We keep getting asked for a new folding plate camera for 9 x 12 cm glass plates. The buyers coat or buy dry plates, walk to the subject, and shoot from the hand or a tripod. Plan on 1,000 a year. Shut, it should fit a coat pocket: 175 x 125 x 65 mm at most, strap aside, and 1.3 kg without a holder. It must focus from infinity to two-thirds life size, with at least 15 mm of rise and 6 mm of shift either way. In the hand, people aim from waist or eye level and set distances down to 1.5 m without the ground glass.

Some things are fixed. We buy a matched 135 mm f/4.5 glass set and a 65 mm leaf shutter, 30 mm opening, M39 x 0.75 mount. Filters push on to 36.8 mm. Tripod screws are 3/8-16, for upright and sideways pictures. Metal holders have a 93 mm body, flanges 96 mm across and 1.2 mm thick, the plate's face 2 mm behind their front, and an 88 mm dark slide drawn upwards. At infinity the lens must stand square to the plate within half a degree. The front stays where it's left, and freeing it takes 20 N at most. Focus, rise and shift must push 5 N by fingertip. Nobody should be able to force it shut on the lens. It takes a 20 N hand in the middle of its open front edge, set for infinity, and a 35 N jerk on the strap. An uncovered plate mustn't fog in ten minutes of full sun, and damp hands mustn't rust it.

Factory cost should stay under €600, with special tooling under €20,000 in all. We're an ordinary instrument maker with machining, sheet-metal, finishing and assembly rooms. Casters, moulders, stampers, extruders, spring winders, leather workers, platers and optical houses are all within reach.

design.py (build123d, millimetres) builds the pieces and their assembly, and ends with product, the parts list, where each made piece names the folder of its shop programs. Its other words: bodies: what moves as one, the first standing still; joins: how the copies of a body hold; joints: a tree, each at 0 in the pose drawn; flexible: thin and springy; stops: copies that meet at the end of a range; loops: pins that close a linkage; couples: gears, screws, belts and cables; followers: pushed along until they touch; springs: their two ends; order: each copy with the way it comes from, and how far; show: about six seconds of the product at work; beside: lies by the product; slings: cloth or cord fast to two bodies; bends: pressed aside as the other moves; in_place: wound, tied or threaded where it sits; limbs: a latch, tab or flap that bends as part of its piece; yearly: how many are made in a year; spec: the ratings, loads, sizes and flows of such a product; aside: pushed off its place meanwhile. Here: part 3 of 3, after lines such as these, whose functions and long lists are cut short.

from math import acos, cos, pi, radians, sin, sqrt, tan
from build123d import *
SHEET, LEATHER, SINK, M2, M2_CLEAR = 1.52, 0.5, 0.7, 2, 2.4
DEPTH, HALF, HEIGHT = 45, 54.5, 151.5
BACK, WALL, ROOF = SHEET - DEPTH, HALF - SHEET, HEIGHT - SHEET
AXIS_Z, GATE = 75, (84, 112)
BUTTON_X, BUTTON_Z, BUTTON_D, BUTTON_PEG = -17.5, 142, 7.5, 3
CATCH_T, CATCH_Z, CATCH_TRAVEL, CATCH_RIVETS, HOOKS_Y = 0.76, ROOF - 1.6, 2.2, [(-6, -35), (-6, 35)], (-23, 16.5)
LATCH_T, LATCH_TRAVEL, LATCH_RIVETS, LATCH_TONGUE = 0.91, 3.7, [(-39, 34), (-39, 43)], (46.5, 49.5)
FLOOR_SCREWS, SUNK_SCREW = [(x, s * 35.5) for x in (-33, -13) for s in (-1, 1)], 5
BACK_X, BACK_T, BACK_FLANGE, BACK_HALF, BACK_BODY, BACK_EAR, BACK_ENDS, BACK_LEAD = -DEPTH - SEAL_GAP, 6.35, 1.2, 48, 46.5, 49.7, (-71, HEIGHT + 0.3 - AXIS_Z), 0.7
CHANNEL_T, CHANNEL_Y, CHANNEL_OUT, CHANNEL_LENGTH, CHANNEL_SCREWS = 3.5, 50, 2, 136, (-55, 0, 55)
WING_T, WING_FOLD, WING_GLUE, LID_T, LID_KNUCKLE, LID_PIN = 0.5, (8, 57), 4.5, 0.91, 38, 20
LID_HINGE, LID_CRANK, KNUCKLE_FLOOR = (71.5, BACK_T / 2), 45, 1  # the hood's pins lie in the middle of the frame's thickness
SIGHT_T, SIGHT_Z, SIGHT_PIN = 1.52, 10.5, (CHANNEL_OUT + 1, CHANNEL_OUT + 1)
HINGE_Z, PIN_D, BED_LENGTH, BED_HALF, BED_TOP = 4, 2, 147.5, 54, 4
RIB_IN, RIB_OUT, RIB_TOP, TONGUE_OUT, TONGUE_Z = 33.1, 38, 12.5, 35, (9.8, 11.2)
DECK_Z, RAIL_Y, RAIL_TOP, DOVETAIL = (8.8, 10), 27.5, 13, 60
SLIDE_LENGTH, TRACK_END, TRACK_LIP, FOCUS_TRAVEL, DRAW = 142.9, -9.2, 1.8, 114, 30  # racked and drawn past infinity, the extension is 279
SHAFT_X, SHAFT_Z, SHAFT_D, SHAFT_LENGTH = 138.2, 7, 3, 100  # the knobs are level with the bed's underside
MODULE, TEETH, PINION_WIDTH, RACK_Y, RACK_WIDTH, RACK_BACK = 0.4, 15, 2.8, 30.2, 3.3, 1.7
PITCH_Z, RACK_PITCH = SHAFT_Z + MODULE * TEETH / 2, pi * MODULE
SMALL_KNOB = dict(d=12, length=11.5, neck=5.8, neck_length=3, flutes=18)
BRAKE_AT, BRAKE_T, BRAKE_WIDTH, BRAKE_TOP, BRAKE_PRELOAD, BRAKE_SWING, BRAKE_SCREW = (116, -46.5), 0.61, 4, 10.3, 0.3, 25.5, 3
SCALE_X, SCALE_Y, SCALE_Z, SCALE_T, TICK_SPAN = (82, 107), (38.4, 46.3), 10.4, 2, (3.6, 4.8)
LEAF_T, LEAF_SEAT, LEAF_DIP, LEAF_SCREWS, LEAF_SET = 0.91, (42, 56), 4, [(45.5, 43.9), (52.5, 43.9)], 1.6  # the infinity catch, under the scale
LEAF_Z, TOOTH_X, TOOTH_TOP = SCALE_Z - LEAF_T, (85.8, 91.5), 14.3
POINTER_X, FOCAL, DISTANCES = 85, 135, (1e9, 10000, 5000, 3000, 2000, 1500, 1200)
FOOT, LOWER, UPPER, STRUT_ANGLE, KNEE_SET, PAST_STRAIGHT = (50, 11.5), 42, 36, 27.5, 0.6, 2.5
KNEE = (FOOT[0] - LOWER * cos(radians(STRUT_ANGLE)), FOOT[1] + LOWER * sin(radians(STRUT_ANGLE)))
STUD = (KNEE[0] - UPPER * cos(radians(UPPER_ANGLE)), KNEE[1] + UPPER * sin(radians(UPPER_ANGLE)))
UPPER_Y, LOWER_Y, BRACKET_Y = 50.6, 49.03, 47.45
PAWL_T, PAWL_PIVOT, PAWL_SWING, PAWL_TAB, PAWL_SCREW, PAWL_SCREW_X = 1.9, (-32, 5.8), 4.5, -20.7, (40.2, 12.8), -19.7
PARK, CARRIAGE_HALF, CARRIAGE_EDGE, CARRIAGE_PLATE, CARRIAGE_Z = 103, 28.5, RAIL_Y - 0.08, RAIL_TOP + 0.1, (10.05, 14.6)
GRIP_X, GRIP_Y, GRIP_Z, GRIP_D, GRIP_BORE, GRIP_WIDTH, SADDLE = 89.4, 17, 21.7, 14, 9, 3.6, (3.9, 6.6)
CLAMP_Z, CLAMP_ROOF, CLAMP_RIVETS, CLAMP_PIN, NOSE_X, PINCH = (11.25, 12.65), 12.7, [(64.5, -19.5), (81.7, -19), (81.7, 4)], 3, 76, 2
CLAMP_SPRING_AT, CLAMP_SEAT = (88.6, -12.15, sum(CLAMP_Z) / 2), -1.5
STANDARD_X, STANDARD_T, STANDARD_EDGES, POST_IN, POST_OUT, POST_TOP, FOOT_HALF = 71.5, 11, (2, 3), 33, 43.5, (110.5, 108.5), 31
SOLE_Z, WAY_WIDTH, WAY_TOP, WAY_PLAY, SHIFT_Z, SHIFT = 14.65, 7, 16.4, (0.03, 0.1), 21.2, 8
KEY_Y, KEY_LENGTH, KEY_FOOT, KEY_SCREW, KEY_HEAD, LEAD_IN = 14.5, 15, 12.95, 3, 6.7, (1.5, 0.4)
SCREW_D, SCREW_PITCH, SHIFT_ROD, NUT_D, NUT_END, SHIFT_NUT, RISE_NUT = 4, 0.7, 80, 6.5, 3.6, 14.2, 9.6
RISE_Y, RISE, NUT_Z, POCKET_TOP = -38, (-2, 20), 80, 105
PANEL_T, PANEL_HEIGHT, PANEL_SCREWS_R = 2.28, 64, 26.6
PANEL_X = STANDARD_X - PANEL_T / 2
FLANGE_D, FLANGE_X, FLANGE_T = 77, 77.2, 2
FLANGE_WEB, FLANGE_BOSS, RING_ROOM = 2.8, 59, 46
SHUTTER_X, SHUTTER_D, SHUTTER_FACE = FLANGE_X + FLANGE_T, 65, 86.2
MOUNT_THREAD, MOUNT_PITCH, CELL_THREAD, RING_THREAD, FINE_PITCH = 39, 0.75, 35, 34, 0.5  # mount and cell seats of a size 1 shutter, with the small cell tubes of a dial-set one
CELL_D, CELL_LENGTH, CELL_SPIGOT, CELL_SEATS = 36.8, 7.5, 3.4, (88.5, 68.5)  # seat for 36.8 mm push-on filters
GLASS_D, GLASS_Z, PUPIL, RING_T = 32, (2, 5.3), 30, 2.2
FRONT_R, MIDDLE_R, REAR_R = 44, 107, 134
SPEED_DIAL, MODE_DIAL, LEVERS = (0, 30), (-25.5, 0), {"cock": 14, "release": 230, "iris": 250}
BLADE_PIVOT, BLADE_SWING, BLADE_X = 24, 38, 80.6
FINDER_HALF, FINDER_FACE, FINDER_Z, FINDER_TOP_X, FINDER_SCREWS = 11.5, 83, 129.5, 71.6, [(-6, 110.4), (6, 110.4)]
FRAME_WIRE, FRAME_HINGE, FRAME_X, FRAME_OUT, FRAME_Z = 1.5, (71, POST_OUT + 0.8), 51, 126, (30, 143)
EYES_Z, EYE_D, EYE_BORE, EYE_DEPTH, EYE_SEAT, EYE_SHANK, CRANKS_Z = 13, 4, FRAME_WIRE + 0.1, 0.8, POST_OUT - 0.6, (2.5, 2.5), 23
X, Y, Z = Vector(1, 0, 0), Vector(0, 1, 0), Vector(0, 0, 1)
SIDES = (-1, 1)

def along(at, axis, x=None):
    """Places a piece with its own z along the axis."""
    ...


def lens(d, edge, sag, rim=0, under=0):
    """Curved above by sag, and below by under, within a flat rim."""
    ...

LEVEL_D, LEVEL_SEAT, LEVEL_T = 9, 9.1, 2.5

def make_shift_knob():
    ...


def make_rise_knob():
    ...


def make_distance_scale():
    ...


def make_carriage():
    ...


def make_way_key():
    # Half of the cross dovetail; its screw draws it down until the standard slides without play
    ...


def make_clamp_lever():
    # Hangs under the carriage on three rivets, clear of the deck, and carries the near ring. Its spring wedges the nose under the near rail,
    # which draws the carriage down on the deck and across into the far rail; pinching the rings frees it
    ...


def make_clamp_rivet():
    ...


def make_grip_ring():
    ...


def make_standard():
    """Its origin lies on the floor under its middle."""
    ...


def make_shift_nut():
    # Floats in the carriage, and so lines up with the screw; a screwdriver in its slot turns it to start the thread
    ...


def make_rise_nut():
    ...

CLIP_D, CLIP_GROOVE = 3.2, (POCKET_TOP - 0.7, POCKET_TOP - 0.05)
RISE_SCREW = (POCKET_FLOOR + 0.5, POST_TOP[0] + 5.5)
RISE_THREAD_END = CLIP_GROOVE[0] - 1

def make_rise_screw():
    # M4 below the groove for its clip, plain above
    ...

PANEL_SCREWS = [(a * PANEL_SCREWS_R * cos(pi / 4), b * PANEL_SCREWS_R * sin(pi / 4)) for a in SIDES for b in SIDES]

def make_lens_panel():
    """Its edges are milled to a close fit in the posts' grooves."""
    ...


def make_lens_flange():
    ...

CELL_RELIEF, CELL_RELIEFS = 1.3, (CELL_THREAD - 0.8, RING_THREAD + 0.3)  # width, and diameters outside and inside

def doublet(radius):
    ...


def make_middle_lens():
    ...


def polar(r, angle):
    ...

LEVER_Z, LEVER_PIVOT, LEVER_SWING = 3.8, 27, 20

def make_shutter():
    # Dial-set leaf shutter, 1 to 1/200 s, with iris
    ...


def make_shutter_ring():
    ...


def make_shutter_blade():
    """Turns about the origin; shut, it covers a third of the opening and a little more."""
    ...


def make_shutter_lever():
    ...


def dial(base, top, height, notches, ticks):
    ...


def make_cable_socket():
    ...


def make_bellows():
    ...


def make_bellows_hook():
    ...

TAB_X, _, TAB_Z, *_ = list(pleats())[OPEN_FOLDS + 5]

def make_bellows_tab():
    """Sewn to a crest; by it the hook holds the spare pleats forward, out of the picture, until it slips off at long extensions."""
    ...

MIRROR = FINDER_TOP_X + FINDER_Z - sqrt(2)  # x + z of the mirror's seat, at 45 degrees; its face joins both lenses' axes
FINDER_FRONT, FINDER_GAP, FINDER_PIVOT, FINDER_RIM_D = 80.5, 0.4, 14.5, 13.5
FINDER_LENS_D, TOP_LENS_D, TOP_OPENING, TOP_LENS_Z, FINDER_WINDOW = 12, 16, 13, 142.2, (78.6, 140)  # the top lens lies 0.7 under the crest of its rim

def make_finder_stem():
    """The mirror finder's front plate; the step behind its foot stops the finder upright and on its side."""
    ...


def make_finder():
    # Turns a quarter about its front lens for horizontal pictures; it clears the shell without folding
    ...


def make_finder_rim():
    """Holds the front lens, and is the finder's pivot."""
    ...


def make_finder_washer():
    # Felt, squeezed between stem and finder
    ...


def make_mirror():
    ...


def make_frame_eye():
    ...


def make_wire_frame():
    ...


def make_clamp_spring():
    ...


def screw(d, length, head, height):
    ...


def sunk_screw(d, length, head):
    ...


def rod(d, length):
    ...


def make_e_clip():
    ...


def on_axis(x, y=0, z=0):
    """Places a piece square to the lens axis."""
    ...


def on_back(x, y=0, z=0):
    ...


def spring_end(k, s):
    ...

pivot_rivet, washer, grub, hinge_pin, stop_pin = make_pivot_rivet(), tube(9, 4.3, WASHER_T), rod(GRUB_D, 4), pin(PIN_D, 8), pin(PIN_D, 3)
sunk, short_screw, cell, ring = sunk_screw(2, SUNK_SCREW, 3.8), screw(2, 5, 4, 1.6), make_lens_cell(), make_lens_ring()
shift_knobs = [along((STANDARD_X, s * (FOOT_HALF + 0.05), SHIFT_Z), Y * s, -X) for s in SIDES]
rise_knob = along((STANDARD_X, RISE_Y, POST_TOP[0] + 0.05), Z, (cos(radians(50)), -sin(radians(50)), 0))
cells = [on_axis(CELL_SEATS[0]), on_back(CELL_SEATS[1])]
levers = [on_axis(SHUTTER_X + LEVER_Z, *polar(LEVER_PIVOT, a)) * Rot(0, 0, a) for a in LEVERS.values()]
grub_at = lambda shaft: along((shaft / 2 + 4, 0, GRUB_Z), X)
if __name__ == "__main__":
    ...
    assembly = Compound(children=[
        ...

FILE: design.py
        *[Pos(x, y, SCALE_Z) * short_screw for x, y in LEAF_SCREWS],  # Catch screw
        Pos(SCALE_X[0], SCALE_Y[0], SCALE_Z) * make_distance_scale(),  # Distance scale-1
        Pos() * make_carriage(),  # Carriage-1
        Pos() * make_clamp_lever(),  # Clamp lever-1
        *[along((x, y, CLAMP_ROOF), -Z) * make_clamp_rivet() for x, y in CLAMP_RIVETS],  # Clamp rivet
        *[along((GRIP_X, s * GRIP_Y, GRIP_Z), Y, -Z) * make_grip_ring() for s in SIDES],  # Grip ring
        along((GRIP_X, -GRIP_Y, CLAMP_Z[0]), -Z) * sunk_screw(2, 6, 3.8),  # Lever screw, thread lock-1
        along((GRIP_X, GRIP_Y, GRIP_Z - GRIP_BORE / 2 - 4), -Z) * screw(2, 4, 4, 1.6),  # Grip screw, thread lock-1
        along(CLAMP_SPRING_AT, Y) * make_clamp_spring(),  # Clamp spring-1
        *[Pos(STANDARD_X, s * KEY_Y, 0) * Rot(0, 0, 90) * make_way_key() for s in SIDES],  # Way key
        *[along((STANDARD_X, s * KEY_Y, CARRIAGE_Z[0] + 0.15), -Z) * sunk_screw(KEY_SCREW, 6, KEY_HEAD) for s in SIDES],  # Key screw, thread lock
        Pos(STANDARD_X, 0, 0) * make_standard(),  # Standard-1

        along((STANDARD_X, 0, SHIFT_Z), -Z, Y) * make_shift_nut(),  # Shift nut-1
        along((STANDARD_X, SHIFT_ROD / 2, SHIFT_Z), Y) * rod(SCREW_D, SHIFT_ROD),  # Shift screw-1
        *[place * make_shift_knob() for place in shift_knobs],  # Shift knob
        Pos(STANDARD_X, RISE_Y, 0) * make_rise_screw(),  # Rise screw-1
        along((STANDARD_X, RISE_Y, NUT_Z), Y, Z) * make_rise_nut(),  # Rise nut-1
        Pos(STANDARD_X, RISE_Y, CLIP_GROOVE[0]) * make_e_clip(),  # E-clip-1
        rise_knob * make_rise_knob(),  # Rise knob-1
        *[place * grub_at(SCREW_D) * grub for place in (*shift_knobs, rise_knob)],  # Set screw, thread lock
        rise_knob * Pos(0, 0, SMALL_KNOB["length"] - LEVEL_T) * lens(LEVEL_D, LEVEL_T - 0.3, 0.4),  # Level-1
        on_axis(PANEL_X) * make_lens_panel(),  # Lens panel-1
        on_axis(PANEL_X + PANEL_T) * make_lens_flange(),  # Lens flange-1
        *[on_back(PANEL_X, y, z) * screw(2, 8, 4, 1.6) for y, z in PANEL_SCREWS],  # Long screw
        Pos(0, 0, AXIS_Z) * make_bellows(),  # Bellows-1
        Pos() * make_bellows_hook(),  # Bellows hook-1
        Pos(0, 0, AXIS_Z + TAB_Z) * make_bellows_tab(),  # Bellows tab-1
        on_axis(SHUTTER_X) * make_shutter(),  # Shutter-1
        on_back(SHUTTER_X - FLANGE_WEB) * make_shutter_ring(),  # Shutter ring-1
        *[on_axis(BLADE_X + 0.45 * k, *polar(BLADE_PIVOT, 120 * k)) * Rot(0, 0, 120 * k) * make_shutter_blade() for k in range(3)],  # Shutter blade
        *[place * make_shutter_lever() for place in levers],  # Shutter lever
        on_axis(SHUTTER_FACE + 0.05, *SPEED_DIAL) * dial(22, 19.5, 3.7, 48, 8),  # Speed dial-1
        on_axis(SHUTTER_FACE + 0.05, *MODE_DIAL) * dial(13, 13, 2.2, 32, 0),  # Mode dial-1
        *[on_axis(SHUTTER_FACE + h - 0.25, *at) * lens(4, 0.3, 0.6) for at, h in ((SPEED_DIAL, 3.7), (MODE_DIAL, 2.2))],  # Dial screw
        on_axis(SHUTTER_X + 2.9) * Rot(0, 0, 134) * along((SHUTTER_D / 2, 0, 0), X) * make_cable_socket(),  # Cable socket-1
        *[place * cell for place in cells],  # Lens cell
        cells[0] * Pos(0, 0, GLASS_Z[0]) * doublet(FRONT_R),  # Front doublet-1
        cells[1] * Pos(0, 0, GLASS_Z[0]) * doublet(REAR_R),  # Rear doublet-1
        *[place * Pos(0, 0, GLASS_Z[1]) * ring for place in cells],  # Lens ring
        on_back(CELL_SEATS[0]) * make_middle_lens(),  # Middle lens-1
        Pos() * make_finder_stem(),  # Finder stem-1
        along((FINDER_FRONT + FINDER_GAP, 0, FINDER_Z), -X) * make_finder_washer(),  # Finder washer-1

        Pos() * make_finder(),  # Finder-1
        *[along((FLANGE_X, y, z), -X) * short_screw for y, z in FINDER_SCREWS],  # Finder screw
        along((FINDER_FACE, 0, FINDER_Z), X) * make_finder_rim(),  # Finder rim-1
        along((FINDER_FACE, 0, FINDER_Z), -X) * lens(FINDER_LENS_D, 1, 1.2),  # Finder lens-1
        Pos(FINDER_TOP_X, 0, TOP_LENS_Z) * lens(TOP_LENS_D - 0.2, 1.6, 1.8),  # Top lens-1
        along((FINDER_TOP_X - 1.3, 0, MIRROR + 1.3 - FINDER_TOP_X), X + Z, X - Z) * make_mirror(),  # Mirror-1
        *[along((FRAME_HINGE[0], EYE_SEAT, AXIS_Z + s * EYES_Z), Y, Z * s) * make_frame_eye() for s in SIDES],  # Frame eye
        Pos() * make_wire_frame(),  # Wire frame-1
    ])

ALLOY, SHEET_ALLOY, BRASS, SOFT_BRASS, STEEL, RIVET_STEEL = "aluminium 6061-T6", "aluminium 5052-H32", "brass C360", "brass C260", "steel DC01", "cold-heading steel C10C"
STAINLESS, LEAF, HALF_HARD = "stainless steel 303", "stainless spring steel 301", "stainless steel 301 half-hard"
BLACK, HIDE, NICKEL = "black paint", "black", "nickel"
SHUTTER_UNIT = "dial-set leaf shutter with iris, 1 to 1/200 s, 30 mm opening"
MADE = {
    (SHEET_ALLOY, BLACK): ["Shell", "Lens panel", "Hood lid"],
    (ALLOY, BLACK): ["Floor plate", "Bed", "Standard", "Lens flange", "Finder stem", "Finder", "Channel", "Screen frame"],
    (BRASS, BLACK): ["Slide", "Track", "Slide knuckle", "Lens cell", "Lens ring"],
    (BRASS, NICKEL): ["Button", "Handle lug", "Focus knob", "Shift knob", "Rise knob", "Carriage", "Way key", "Clamp lever", "Grip ring", "Finder rim", "Frame eye"],
    (BRASS, "brass"): ["Rack", "Shift nut", "Rise nut"],
    (SOFT_BRASS, "brass"): ["Tripod bush"],
    ("phosphor bronze", BLACK): ["Infinity catch"],
    (HALF_HARD, "stainless steel"): ["Lower strut", "Upper strut"],
    (STEEL, BLACK): ["Near pawl", "Far pawl", "Latch"],
    ("structural steel S355", BLACK): ["Near bracket", "Far bracket", "Rear sight"],
    ("spring steel", NICKEL): ["Catch"],
    (RIVET_STEEL, NICKEL): ["Pivot rivet", "Foot pivot", "Catch rivet", "Strut stud", "Spring post", "Clamp rivet"],
    (STAINLESS, "stainless steel"): ["Focus shaft", "Pinion", "Rise screw"],
    (LEAF, BLACK): ["Wire frame"],
    (LEAF, "stainless steel"): ["Focus brake", "Screen clip", "Handle loop", "Bellows hook", "Strut spring", "Clamp spring", "Catch spring", "Pawl spring"],
    ("leather", HIDE): ["Shell leather", "Bed leather", "Handle", "Bellows", "Bellows tab", "Hood wing"],
    ("felt", HIDE): ["Latch pad", "Finder washer"],
    ("foam", HIDE): ["Light seal"],
    ("acrylic", "#f0ecd8 plastic"): ["Distance scale"],
}
EXTRAS = {name: {"set": True} for name in ("Tripod bush", "Pivot rivet", "Foot pivot", "Catch rivet", "Strut stud", "Spring post", "Clamp rivet")} | {name: {"flexible": True} for name in ("Focus brake", "Screen clip")}


def thread(d, pitch, a, b, male=False):
    return {"male": male, "d": d, "pitch": pitch, "from": a, "to": b}


def glass(name):
    return {"bought": name, "material": "glass", "finish": "clear"}


def copies(name, *numbers):
    return [f"{name}-{n}" for n in numbers]


def put(way, travel, *names):
    return {"put": list(names), "from": way, "travel": travel}


def first(name):
    return {"put": [name]}


def joint(name, kind, on, at, axis, span=None, **more):
    return {"name": name, "type": kind, "on": on, "moves": name, "at": at, "axis": axis, **({"range": span} if span else {}), **more}


def stop(name, at, a, b):
    return {"joint": name, "at": at, "between": [a, b]}


EXTRAS |= {
    "Lens cell": {"threads": [thread(CELL_THREAD, FINE_PITCH, [0, 0, -CELL_SPIGOT], [0, 0, -CELL_RELIEF], True), thread(RING_THREAD, FINE_PITCH, [0, 0, GLASS_Z[1]], [0, 0, CELL_LENGTH])]},
    "Lens ring": {"threads": [thread(RING_THREAD, FINE_PITCH, [0, 0, 0], [0, 0, RING_T], True)]},
    "Rise screw": {"threads": [thread(SCREW_D, SCREW_PITCH, [0, 0, RISE_SCREW[0]], [0, 0, RISE_THREAD_END], True)]},
    "Rise nut": {"threads": [thread(SCREW_D, SCREW_PITCH, [-NUT_D / 2, 0, 0], [NUT_D / 2, 0, 0])]},
}
SHUTTER_THREADS = [thread(MOUNT_THREAD, MOUNT_PITCH, [0, 0, CELL_SEATS[1] - SHUTTER_X], [0, 0, 0], True),
                   *[thread(CELL_THREAD, FINE_PITCH, [0, 0, x - SHUTTER_X], [0, 0, x - SHUTTER_X + s * 3.6]) for x, s in zip(CELL_SEATS, SIDES)]]
STRUTS = [("near", -1, 1), ("far", 1, 2)]
FRAME_FOLDED, FEED = 180, RACK_PITCH * TEETH / 360
PARKED, PAST_INFINITY = {"wire frame": FRAME_FOLDED, "carriage": -PARK}, {"infinity": LEAF_DIP}
LUG_SCREWS, KEY_SCREWS, GRUBS, SIGHT_SCREW, BRAKE_PIVOT, PAWL_SET, END_STOP, LEVER_SCREW, GRIP_SCREW = (
    f"{name} screw, thread lock" for name in ("Lug", "Key", "Set", "Sight", "Brake", "Pawl", "Stop", "Lever", "Grip"))
BLADES = [f"blade {k}" for k in (1, 2, 3)]

product = {
    "name": "Folding plate camera 9 x 12 cm",
    "yearly": 1000,
    "pieces": {
        **{name: {"folder": name.lower().replace(" ", "_"), "material": material, "finish": finish, **EXTRAS.get(name, {})} for (material, finish), names in MADE.items() for name in names},
        "Shutter": {"bought": SHUTTER_UNIT, "finish": BLACK, "material": "aluminium", "grams": 85, "threads": SHUTTER_THREADS},
        **{name: {"bought": SHUTTER_UNIT, "finish": finish, "material": "spring steel" if "blade" in name else "brass"} for name, finish in
           (("Shutter blade", "blackened steel"), ("Shutter lever", NICKEL), ("Speed dial", BLACK), ("Mode dial", BLACK), ("Dial screw", NICKEL), ("Cable socket", NICKEL))},
        **{name: glass(f"{kind}, R{radius}, index 1.62, of a matched {FOCAL} mm f/4.5 set") for name, kind, radius in
           (("Front doublet", "cemented doublet, 32 mm", FRONT_R), ("Middle lens", "biconcave lens, 30 mm", MIDDLE_R), ("Rear doublet", "cemented doublet, 32 mm", REAR_R))},
        "Finder lens": glass("plano-convex lens, 12 mm"), "Top lens": glass("plano-convex lens, 15.8 mm"),
        "Plate holder": {"bought": "single metal plate holder 9 x 12 cm with dark slide", "material": "steel", "finish": BLACK, "grams": 110},
        "Ground glass": glass("ground glass 90 x 120 x 1.5"), "Mirror": {**glass("mirror 16.5 x 21 x 1"), "finish": "chrome"},
        "Level": {"bought": "round spirit level 9 x 2.5", "material": "acrylic", "finish": "#d02020 plastic"},
        "Shutter ring": {"bought": "shutter retaining ring M39 x 0.75, size 1", "material": "brass", "finish": BLACK, "threads": [thread(MOUNT_THREAD, MOUNT_PITCH, [0, 0, 0], [0, 0, 3])]},
        **{name: {"bought": f"countersunk screw ISO 7046 M2x{length}", "material": "stainless steel", "finish": "stainless steel", "threads": [thread(2, 0.4, [0, 0, -0.9], [0, 0, -length], True)]}
           for name, length in (("Floor screw", SUNK_SCREW), ("Channel screw", SUNK_SCREW), (LEVER_SCREW, 6))},
        "Disc spring": {"bought": "stainless disc spring 8 x 3.2 x 0.3, 0.55 high, 74 N at half its travel", "material": LEAF, "finish": "stainless steel", "flexible": True},
        "Hood pin": {"bought": f"slotted spring pin ISO 8752 2x{LID_PIN}, stainless", "material": LEAF, "finish": "stainless steel"},
        BRAKE_PIVOT: {"bought": "ISO7380 M3x4", "finish": NICKEL},
        # What doesn't come zinc-plated is stainless, but for the rack pins, which are soldered
        **{name: {"bought": size, **({"finish": "stainless steel"} if size.startswith(("ISO2338", "ISO4026", "ISO7380", "ISO10642", "DIN")) and name != "Rack pin" else {})} for name, size in {
            "Long screw": "ISO7045 M2x8", "Finder screw": "ISO7045 M2x5", "Clip screw": "ISO7045 M2x3", LUG_SCREWS: "ISO7380 M2.5x4", GRUBS: "ISO4026 M2.5x4",
            "Shift screw": f"ROD M4x{SHIFT_ROD}", "Washer": "ISO7089 M4", "E-clip": "DIN6799 3.2", "Hinge pin": "ISO2338 2x8", "Stop pin": "ISO2338 2x3", "Track pin": "ISO2338 2x24",
            "Sight pin": "ISO2338 2x3", "Rack pin": "ISO2338 2x3", "Sight washer": "DIN137 M2", "Brake washer": "DIN137 M3", PAWL_SET: "ISO7045 M2x20", END_STOP: "ISO4026 M2.5x3", GRIP_SCREW: "ISO7045 M2x4",
            "Bracket rivet": "RIVET 2x3.5", "Handle rivet": "RIVET 2x4", SIGHT_SCREW: "ISO7045 M2x5", "Catch screw": "ISO7045 M2x5", KEY_SCREWS: "ISO10642 M3x6"}.items()},
    },
    "bodies": {
        "shell": ["Shell-1"],
        "catch": ["Catch-1", "Button-1"],
        "latch": ["Latch-1"],
        "back": ["Screen frame-1", "Ground glass-1", *copies("Screen clip", 1, 2), *copies("Clip screw", 1, 2), *copies("Hood pin", 1, 2), *copies("Hood wing", 1, 2)],
        "hood": ["Hood lid-1"],
        "sight": ["Rear sight-1", "Sight pin-1"],
        **{f"{side} pawl": [f"{side.title()} pawl-1", f"{PAWL_SET}-{n}"] for side, s, n in STRUTS},
        "brake": ["Focus brake-1"],
        "bed": ["Bed-1", "Bed leather-1", *copies("Hinge pin", 1, 2), "Near bracket-1", "Far bracket-1", *copies("Bracket rivet", *range(1, 7)), *copies("Foot pivot", 1, 2), "Brake washer-1", f"{BRAKE_PIVOT}-1",
                "Infinity catch-1", *copies("Catch screw", 1, 2), "Distance scale-1", "Disc spring-1"],
        **{f"{side} upper strut": [f"Upper strut-{n}"] for side, s, n in STRUTS},
        **{f"{side} lower strut": [f"Lower strut-{n}", f"Stop pin-{n}", f"Pivot rivet-{n + 2}"] for side, s, n in STRUTS},
        "focus": ["Focus shaft-1", *copies("Pinion", 1, 2), *copies("Focus knob", 1, 2), *copies(GRUBS, 1, 2)],
        "slide": ["Slide-1", *copies("Rack", 1, 2), *copies("Rack pin", 1, 2), "Slide knuckle-1", f"{END_STOP}-1", "Track pin-1"],
        "track": ["Track-1"],
        "carriage": ["Carriage-1", "Shift nut-1", "Clamp spring-1", *copies("Clamp rivet", 1, 2, 3), "Grip ring-2", f"{GRIP_SCREW}-1", *copies("Way key", 1, 2), *copies(KEY_SCREWS, 1, 2)],
        "grip": ["Clamp lever-1", "Grip ring-1", f"{LEVER_SCREW}-1"],
        "standard": ["Standard-1", *copies("Frame eye", 1, 2)],
        "shift": ["Shift screw-1", *copies("Shift knob", 1, 2), *copies(GRUBS, 3, 4)],
        "rise": ["Rise screw-1", "E-clip-1", "Rise knob-1", f"{GRUBS}-5", "Level-1"],
        # Only the bellows' front goes with the panel; its rear stays on the shell, and it folds between them
        "panel": ["Bellows-1", "Lens panel-1", "Rise nut-1", "Lens flange-1", *copies("Long screw", 1, 2, 3, 4), "Bellows hook-1", "Bellows tab-1", "Shutter-1", "Shutter ring-1", "Cable socket-1", *copies("Lens cell", 1, 2),
                  "Front doublet-1", "Rear doublet-1", *copies("Lens ring", 1, 2), "Middle lens-1", "Finder stem-1", "Finder washer-1", *copies("Finder screw", 1, 2)],
        "finder": ["Finder-1", "Finder rim-1", "Finder lens-1", "Top lens-1", "Mirror-1"],
        "wire frame": ["Wire frame-1"],
        "speed": ["Speed dial-1", "Dial screw-1"],
        "mode": ["Mode dial-1", "Dial screw-2"],
        **{name: [f"Shutter lever-{k + 1}"] for k, name in enumerate(LEVERS)},
        **{name: [f"Shutter blade-{k + 1}"] for k, name in enumerate(BLADES)},
    },
    "joins": [
        ["Shell leather-1", "Shell-1", "glue"], ["Light seal-1", "Shell-1", "glue"], ["Bellows-1", "Shell-1", "glue"], ["Bellows-1", "Lens panel-1", "glue"], ["Bed leather-1", "Bed-1", "glue"], ["Distance scale-1", "Infinity catch-1", "glue"],
        ["Latch pad-1", "Shell-1", "glue"], ["Bellows tab-1", "Bellows-1", "sew"], ["Sight pin-1", "Rear sight-1", "press"], ["Strut stud-3", "Shell-1", "stake"], ["Strut stud-4", "Shell-1", "stake"], ["Finder washer-1", "Finder stem-1", "glue"],
        *[[name, "Carriage-1", "stake"] for name in copies("Clamp rivet", 1, 2, 3)],
        *[[f"{name}-{n}", "Shell-1", "stake"] for name in ("Tripod bush", "Catch rivet", "Pivot rivet", "Strut stud", "Spring post") for n in (1, 2)],
        *[j for side, s, n in STRUTS for j in (
            [f"Handle loop-{n}", f"Handle lug-{n}", "linked"], [f"Hinge pin-{n}", "Bed-1", "press"], [f"Stop pin-{n}", f"Lower strut-{n}", "press"],
            [f"Foot pivot-{n}", f"{side.title()} bracket-1", "stake"], [f"Pivot rivet-{n + 2}", f"Lower strut-{n}", "stake"], [f"Rack-{n}", "Slide-1", "solder"], [f"Pinion-{n}", "Focus shaft-1", "glue"],
            [f"Rack pin-{n}", "Slide-1", "solder"], [f"Frame eye-{n}", "Standard-1", "press"], [f"Hood pin-{n}", "Screen frame-1", "press"], [f"Hood wing-{n}", "Screen frame-1", "glue"], [f"Hood wing-{n}", "Hood lid-1", "glue"])],
        ["Button-1", "Catch-1", "solder"], ["Slide knuckle-1", "Slide-1", "solder"], ["Track pin-1", "Slide knuckle-1", "press"],
        ["Level-1", "Rise knob-1", "glue"], ["Bellows hook-1", "Lens flange-1", "glue"], ["Middle lens-1", "Lens cell-1", "glue"],
        ["Finder rim-1", "Finder-1", "glue"], ["Finder lens-1", "Finder rim-1", "glue"], ["Top lens-1", "Finder-1", "glue"], ["Mirror-1", "Finder-1", "glue"],
    ],
    "joints": [
        joint("catch", "slide", "shell", [BUTTON_X, 0, CATCH_Z], Y, [0, CATCH_TRAVEL]),
        joint("latch", "slide", "shell", [*LATCH_RIVETS[0], HEIGHT + 1], Y, [0, LATCH_TRAVEL], holds_by=["Latch-1", "Latch pad-1"]),
        joint("back", "slide", "shell", [BACK_X - 1.5, 0, AXIS_Z], Z, [0, 140], comes_out=True, holds_by=["Screen frame-1", "Light seal-1"], after={"latch": LATCH_TRAVEL}),
        joint("hood", "hinge", "back", [BACK_X - LID_HINGE[1], 0, AXIS_Z + LID_HINGE[0]], Y, [0, 90], holds_by=["Hood lid-1", "Hood pin-1"]),
        joint("sight", "hinge", "shell", [-DEPTH - CHANNEL_T, CHANNEL_Y, AXIS_Z + SIGHT_Z], -X, [0, 90], holds_by=["Sight washer-1", "Rear sight-1"]),
        *[joint(f"{side} pawl", "hinge", "shell", [PAWL_PIVOT[0], s * (UPPER_Y + PAWL_T / 2), PAWL_PIVOT[1]], -Y, [0, PAWL_SWING]) for side, s, n in STRUTS],
        joint("brake", "hinge", "bed", [*BRAKE_AT, BED_TOP], Z, [0, BRAKE_SWING], holds_by=["Brake washer-1", "Focus brake-1"]),
        # The straightened struts end its way down; to shut it, both knees are pressed, and the catch gives way by its ramps
        joint("bed", "hinge", "shell", [0, 0, HINGE_Z], -Y, [0, 90], after={**PARKED, "catch": CATCH_TRAVEL}),
        *[j for side, s, n in STRUTS for j in (
            joint(f"{side} upper strut", "hinge", "shell", [STUD[0], s * (UPPER_Y + SHEET / 2), STUD[1]], Y),
            joint(f"{side} lower strut", "hinge", "bed", [FOOT[0], s * (LOWER_Y + SHEET / 2), FOOT[1]], Y))],

        joint("focus", "hinge", "bed", [SHAFT_X, 0, SHAFT_Z], Y, [0, FOCUS_TRAVEL / FEED], after={**PAST_INFINITY, "brake": BRAKE_SWING}, holds_by=["Disc spring-1", "Focus knob-2"]),
        joint("slide", "slide", "bed", [70, 0, DECK_Z[1]], X),
        joint("track", "slide", "shell", [-25, 0, DECK_Z[1]], X),
        # It runs on from the track to the slide, and needs the grips pinched; the infinity catch stops it at 0 until the scale is pressed
        joint("carriage", "slide", "track", [75, 0, DECK_Z[1]], X, [-PARK, DRAW], after={"wire frame": FRAME_FOLDED, **PAST_INFINITY}, holds_by=["Clamp lever-1", "Slide-1"]),
        joint("grip", "hinge", "carriage", [*CLAMP_RIVETS[0], CLAMP_Z[0]], Z, [0, PINCH]),
        joint("standard", "slide", "carriage", [STANDARD_X, 0, SOLE_Z], Y),
        joint("shift", "hinge", "standard", [STANDARD_X, 0, SHIFT_Z], Y, [s * SHIFT * 360 / SCREW_PITCH for s in SIDES]),
        joint("rise", "hinge", "standard", [STANDARD_X, RISE_Y, POCKET_TOP + 1], -Z, [z * 360 / SCREW_PITCH for z in RISE]),
        joint("panel", "slide", "standard", [STANDARD_X, 0, AXIS_Z], Z),
        joint("wire frame", "hinge", "standard", [*FRAME_HINGE, AXIS_Z], -Z, [0, FRAME_FOLDED], holds_by=["Wire frame-1", "Frame eye-1"]),
        joint("finder", "hinge", "panel", [FINDER_FRONT, 0, FINDER_Z], -X, [0, 90], holds_by=["Finder washer-1", "Finder-1"]),
        *[joint(name, "hinge", "panel", [SHUTTER_FACE, y, AXIS_Z + z], X) for name, (y, z) in (("speed", SPEED_DIAL), ("mode", MODE_DIAL))],
        # The shutter's own works return its levers, hold its iris and dials, and drive its blades
        *[joint(name, "hinge", "panel", Vector(SHUTTER_X + LEVER_Z, *polar(LEVER_PIVOT, a)) + Z * AXIS_Z, X, [0, LEVER_SWING], holds_by="hand") for name, a in LEVERS.items()],
        *[joint(name, "hinge", "panel", Vector(BLADE_X + 0.45 * k, *polar(BLADE_PIVOT, 120 * k)) + Z * AXIS_Z, X, [0, BLADE_SWING]) for k, name in enumerate(BLADES)],
    ],
    "loops": [
        *[{"between": [f"{side} upper strut", f"{side} lower strut"], "at": [KNEE[0], s * UPPER_Y, KNEE[1]], "axis": Y} for side, s, n in STRUTS],
        {"between": ["track", "slide"], "at": [0, 0, HINGE_Z], "axis": Y},
    ],
    "couples": [
        {"follows": "slide", "drive": "focus", "ratio": FEED, "between": ["Rack-1", "Pinion-1"]},
        {"follows": "standard", "drive": "shift", "ratio": SCREW_PITCH / 360, "between": ["Shift nut-1", "Shift screw-1"]},
        {"follows": "panel", "drive": "rise", "ratio": SCREW_PITCH / 360, "between": ["Rise nut-1", "Rise screw-1"]},
    ],
    "followers": [{"joint": f"{side} pawl", "between": [f"{PAWL_SET}-{n}", "Carriage-1"], "toward": -1} for side, s, n in STRUTS],
    "stops": [
        stop("bed", 90, "Bed-1", "Shell-1"),
        stop("focus", 0, "Track-1", "Shell-1"), stop("focus", FOCUS_TRAVEL / FEED, "Track-1", "Bed-1"),
        stop("carriage", DRAW, "Carriage-1", f"{END_STOP}-1"), stop("carriage", -PARK, "Carriage-1", "Track-1"),
        stop("back", 0, "Screen frame-1", "Channel-1"),
    ],
    "limbs": [{"name": "infinity", "of": "Infinity catch-1", "box": [[LEAF_SEAT[1], RIB_OUT, LEAF_Z - 1], [SCALE_X[1] + 1, SCALE_Y[1] + 1, TOOTH_TOP + 1]],
               "at": [LEAF_SEAT[1], LEAF_SCREWS[0][1], LEAF_Z], "axis": Y, "range": [0, LEAF_DIP], "with": ["Distance scale-1"]}],
    "slings": [["Bellows-1", "shell", "panel"], *[[name, "back", "hood"] for name in copies("Hood wing", 1, 2)]],
    "bends": [["Focus brake-1", "Focus knob-1"]],
    "springs": [
        {"copy": "Catch spring-1", "from": ["catch", [BUTTON_X, 38.8, CATCH_Z + CATCH_T / 2]], "to": ["shell", [BUTTON_X, WALL, CATCH_Z + CATCH_T / 2]]},
        {"copy": "Clamp spring-1", "from": ["grip", CLAMP_SPRING_AT], "to": ["carriage", [CLAMP_SPRING_AT[0], CLAMP_SEAT, CLAMP_SPRING_AT[2]]]},
        *[{"copy": f"Pawl spring-{n}", "from": ["shell", [BACK, s * PAWL_SCREW[0], PAWL_SCREW[1]]], "to": [f"{side} pawl", [PAWL_TAB - PAWL_T, s * PAWL_SCREW[0], PAWL_SCREW[1]]]} for side, s, n in STRUTS],
        *[{"copy": f"Strut spring-{n}", "from": ["shell", spring_end(0, s)], "to": [f"{side} upper strut", spring_end(1, s)]} for side, s, n in STRUTS],
    ],
    "order": [
        {"group": "slide", "steps": [
            first("Slide-1"), put(Z, 10, "Rack pin-1", "Rack pin-2"), put(-Z, 10, "Rack-1", "Rack-2", "Slide knuckle-1"), put(-X, 20, "Track-1"), put(Y, 50, "Track pin-1")]},

        {"group": "finder", "steps": [
            first("Finder-1"), put(Y, 30, "Mirror-1"), put(Z, 10, "Top lens-1"),
            {"group": "stem", "steps": [first("Finder stem-1"), put(-X, 10, "Finder washer-1")]}, put(X, 10, "@stem"),
            {"group": "finder rim", "steps": [first("Finder rim-1"), put(-X, 10, "Finder lens-1")]}, put(X, 10, "@finder rim")]},
        {"group": "panel", "steps": [
            first("Lens flange-1"), put(X, 30, "@finder"), put(-X, 12, "Finder screw-1", "Finder screw-2"),
            put(-X, 10, "Bellows hook-1"), put(-X, 20, "Lens panel-1"), put(-X, 15, *copies("Long screw", 1, 2, 3, 4))]},
        {"group": "clamp", "steps": [first("Clamp lever-1"), put(Y, 15, "Clamp spring-1")]},
        {"group": "front", "steps": [
            first("Carriage-1"), put(-Z, 10, "@clamp"), put(-Z, 10, *copies("Clamp rivet", 1, 2, 3)), put(Z, 10, "Grip ring-1", "Grip ring-2"), put(-Z, 10, f"{LEVER_SCREW}-1", f"{GRIP_SCREW}-1"),
            put(Z, 10, "Way key-1", "Way key-2"), put(-Z, 10, *copies(KEY_SCREWS, 1, 2)), {"group": "standard", "steps": [first("Standard-1"), put(Y, 10, "Frame eye-1", "Frame eye-2")]}, put(Y, 70, "@standard"),
            put(-Z, 20, "Shift nut-1"), put(Y, 90, "Shift screw-1"), put(-Y, 20, "Shift knob-1"), put(Y, 20, "Shift knob-2"), put(-X, 10, *copies(GRUBS, 3, 4)),
            put(Z, 80, "@panel"), put(-X, 15, "Rise nut-1"), put(Z, 50, "Rise screw-1"), put(-X, 15, "E-clip-1"), put(Z, 15, "Rise knob-1"),
            put([cos(radians(50)), -sin(radians(50)), 0], 10, f"{GRUBS}-5"), put(Z, 10, "Level-1")]},
        *[{"group": f"{side} strut", "steps": [first(f"Lower strut-{n}"), put(Y * s, 10, f"Stop pin-{n}"), put(Y * s, 10, f"Upper strut-{n}"), put(Y * s, 10, f"Pivot rivet-{n + 2}"),
                                               put(Y * -s, 10, f"{side.title()} bracket-1"), put(Y * s, 10, f"Foot pivot-{n}")]} for side, s, n in STRUTS],
        {"group": "bed", "steps": [
            first("Bed-1"), put(-X, 160, "@slide"), put(-X, 60, "Floor plate-1"), put(-Y, 20, "Hinge pin-1"), put(Y, 20, "Hinge pin-2"),
            put(-Z, 15, "Pinion-1", "Pinion-2"), put(Y, 110, "Focus shaft-1"), put(Y, 20, "Disc spring-1"), put(-Y, 20, "Focus knob-1"), put(Y, 20, "Focus knob-2"), put(-Z, 10, *copies(GRUBS, 1, 2)),
            put(Z, 10, "Focus brake-1"), put(Z, 10, "Brake washer-1"), put(Z, 10, f"{BRAKE_PIVOT}-1"), put(X, 100, "@front"), put(Z, 10, f"{END_STOP}-1"),
            put(Y, 20, "Infinity catch-1"), put(Z, 10, "Catch screw-1", "Catch screw-2"), put(Y, 20, "Distance scale-1"),
            put(Z, 20, "@near strut", "@far strut"), put(Z, 8, *copies("Bracket rivet", *range(1, 7))), put(-Z, 5, "Bed leather-1")]},
        first("Shell-1"), put(-X, 10, "Channel-1", "Channel-2"), put(X, 50, *copies("Channel screw", *range(1, 7))),
        put(Y, 15, "Tripod bush-1"), put(Z, 15, "Tripod bush-2"), put(Y, 10, "Spring post-1"), put(-Y, 10, "Spring post-2"),
        put(Z, 10, "Handle lug-1", "Handle lug-2"), put(-Z, 10, *copies(LUG_SCREWS, 1, 2)), put(-Z, 10, "Washer-1", "Washer-2"),
        {"group": "catch", "steps": [first("Catch-1"), put(-Y, 10, "Button-1"), put(Y, 20, "Catch spring-1")]},
        {"put": ["@catch"], "path": [[0, 5.5, 0], [0, 0, -20]]}, put(-Z, 10, "Catch rivet-1", "Catch rivet-2"),
        *[step for side, s, n in STRUTS for step in (
            {"group": f"{side} pawl", "steps": [first(f"{side.title()} pawl-1"), put(X, 25, f"{PAWL_SET}-{n}"), put(-X, 25, f"Pawl spring-{n}")]},
            {"put": [f"@{side} pawl"], "path": [[0, -8 * s, 0], [60, 0, 0]]}, put(Y * -s, 10, f"Strut stud-{n + 2}"))],
        {"put": ["@bed"], "path": [[2.3, 0, 0], [0, 0, 5.2], [60, 0, 0]]}, put(-Z, 10, *copies("Floor screw", 1, 2, 3, 4)),
        put(X, 40, "Washer-3", "Washer-4"), *[{"put": [f"Strut stud-{n}"], "path": [Y * -10 * s, Z * 40, X * 40, Y * 60 * s]} for side, s, n in STRUTS], put(Y, 10, "Strut spring-1"), put(-Y, 10, "Strut spring-2"),
        put(Z, 160, "Shell leather-1"), put(Z, 10, "Latch pad-1"), put(Z, 10, "Latch-1"), put(Z, 10, "Pivot rivet-1", "Pivot rivet-2"),
        put(Z, 150, "Bellows-1"),  # it goes in folded, between the shell's rim and the standard
        {"put": ["Bellows tab-1"], "in_place": "threaded"},
        {"group": "front cell", "steps": [first("Lens cell-1"), put(-X, 10, "Middle lens-1"), put(X, 10, "Front doublet-1"), put(X, 10, "Lens ring-1")]},
        {"group": "rear cell", "steps": [first("Lens cell-2"), put(-X, 10, "Rear doublet-1"), put(-X, 10, "Lens ring-2")]},
        {"group": "lens", "steps": [{"put": ["Shutter-1", *copies("Shutter blade", 1, 2, 3), *copies("Shutter lever", 1, 2, 3), "Speed dial-1", "Mode dial-1", *copies("Dial screw", 1, 2), "Cable socket-1"]}, put(X, 15, "@front cell"), put(-X, 15, "@rear cell")]},
        put(X, 40, "@lens"), put(-X, 135, "Shutter ring-1"), put(-X, 10, "Light seal-1"),
        {"group": "back", "steps": [first("Screen frame-1"), put(-X, 10, "Ground glass-1"), put(-X, 10, "Screen clip-1", "Screen clip-2"), put(-X, 10, "Clip screw-1", "Clip screw-2"),
                                    put(-X, 10, "Hood wing-1", "Hood wing-2"), put(-X, 10, "Hood lid-1"), put(Y, 25, "Hood pin-1"), put(-Y, 25, "Hood pin-2")]},
        {"put": ["@back"], "from": Z, "travel": 150, "aside": {"Latch-1": Y * LATCH_TRAVEL}},
        {"group": "sight", "steps": [first("Rear sight-1"), put(X, 10, "Sight pin-1")]}, put(-X, 10, "@sight"), put(-X, 10, "Sight washer-1"), put(-X, 10, f"{SIGHT_SCREW}-1"),
        *[{"put": [name], "in_place": "opened"} for name in ("Wire frame-1", "Handle loop-1", "Handle loop-2")],
        put(Z, 20, "Handle-1"), put(Z, 10, "Handle rivet-1", "Handle rivet-2"),  # its ends are folded round the loops in place
        put(Z, 20, "Plate holder-1"),
    ],
    "beside": ["Plate holder-1"],
    "spec": {
        "grams": 1100,
        "mates": [[name, "3/8-16"] for name in copies("Tripod bush", 1, 2)],
        "work": [{"drive": drive, "by": "finger", "out": out, "travel": travel, "newtons": 5} for drive, out, travel in (("focus", "slide", FOCUS_TRAVEL), ("rise", "panel", RISE[1] - RISE[0]), ("shift", "standard", 2 * SHIFT))],
        "loads": [{"on": "Handle-1", "newtons": 35, "way": Z}],
    },
    "show": [
        {"move": {**PAST_INFINITY, "brake": BRAKE_SWING}, "seconds": 0.5},
        {"move": {"focus": 45 / FEED, "rise": 10 * 360 / SCREW_PITCH}, "seconds": 1},
        {"move": {"cock": LEVER_SWING, "speed": 60}, "seconds": 0.3},
        {"move": {"cock": 0, "release": LEVER_SWING, **{name: BLADE_SWING for name in BLADES}}, "seconds": 0.3},
        {"move": {"release": 0, **{name: 0 for name in BLADES}}, "seconds": 0.3},
        {"move": {"focus": 0, "rise": 0, "wire frame": FRAME_FOLDED, "sight": 90}, "seconds": 1},
        {"move": {"grip": PINCH}, "seconds": 0.2},
        {"move": {"carriage": -PARK, "catch": CATCH_TRAVEL, "infinity": 0}, "seconds": 1},
        {"move": {"bed": 90, "grip": 0}, "seconds": 1.2},
        {"move": {"catch": 0}, "seconds": 0.3},
    ],
}
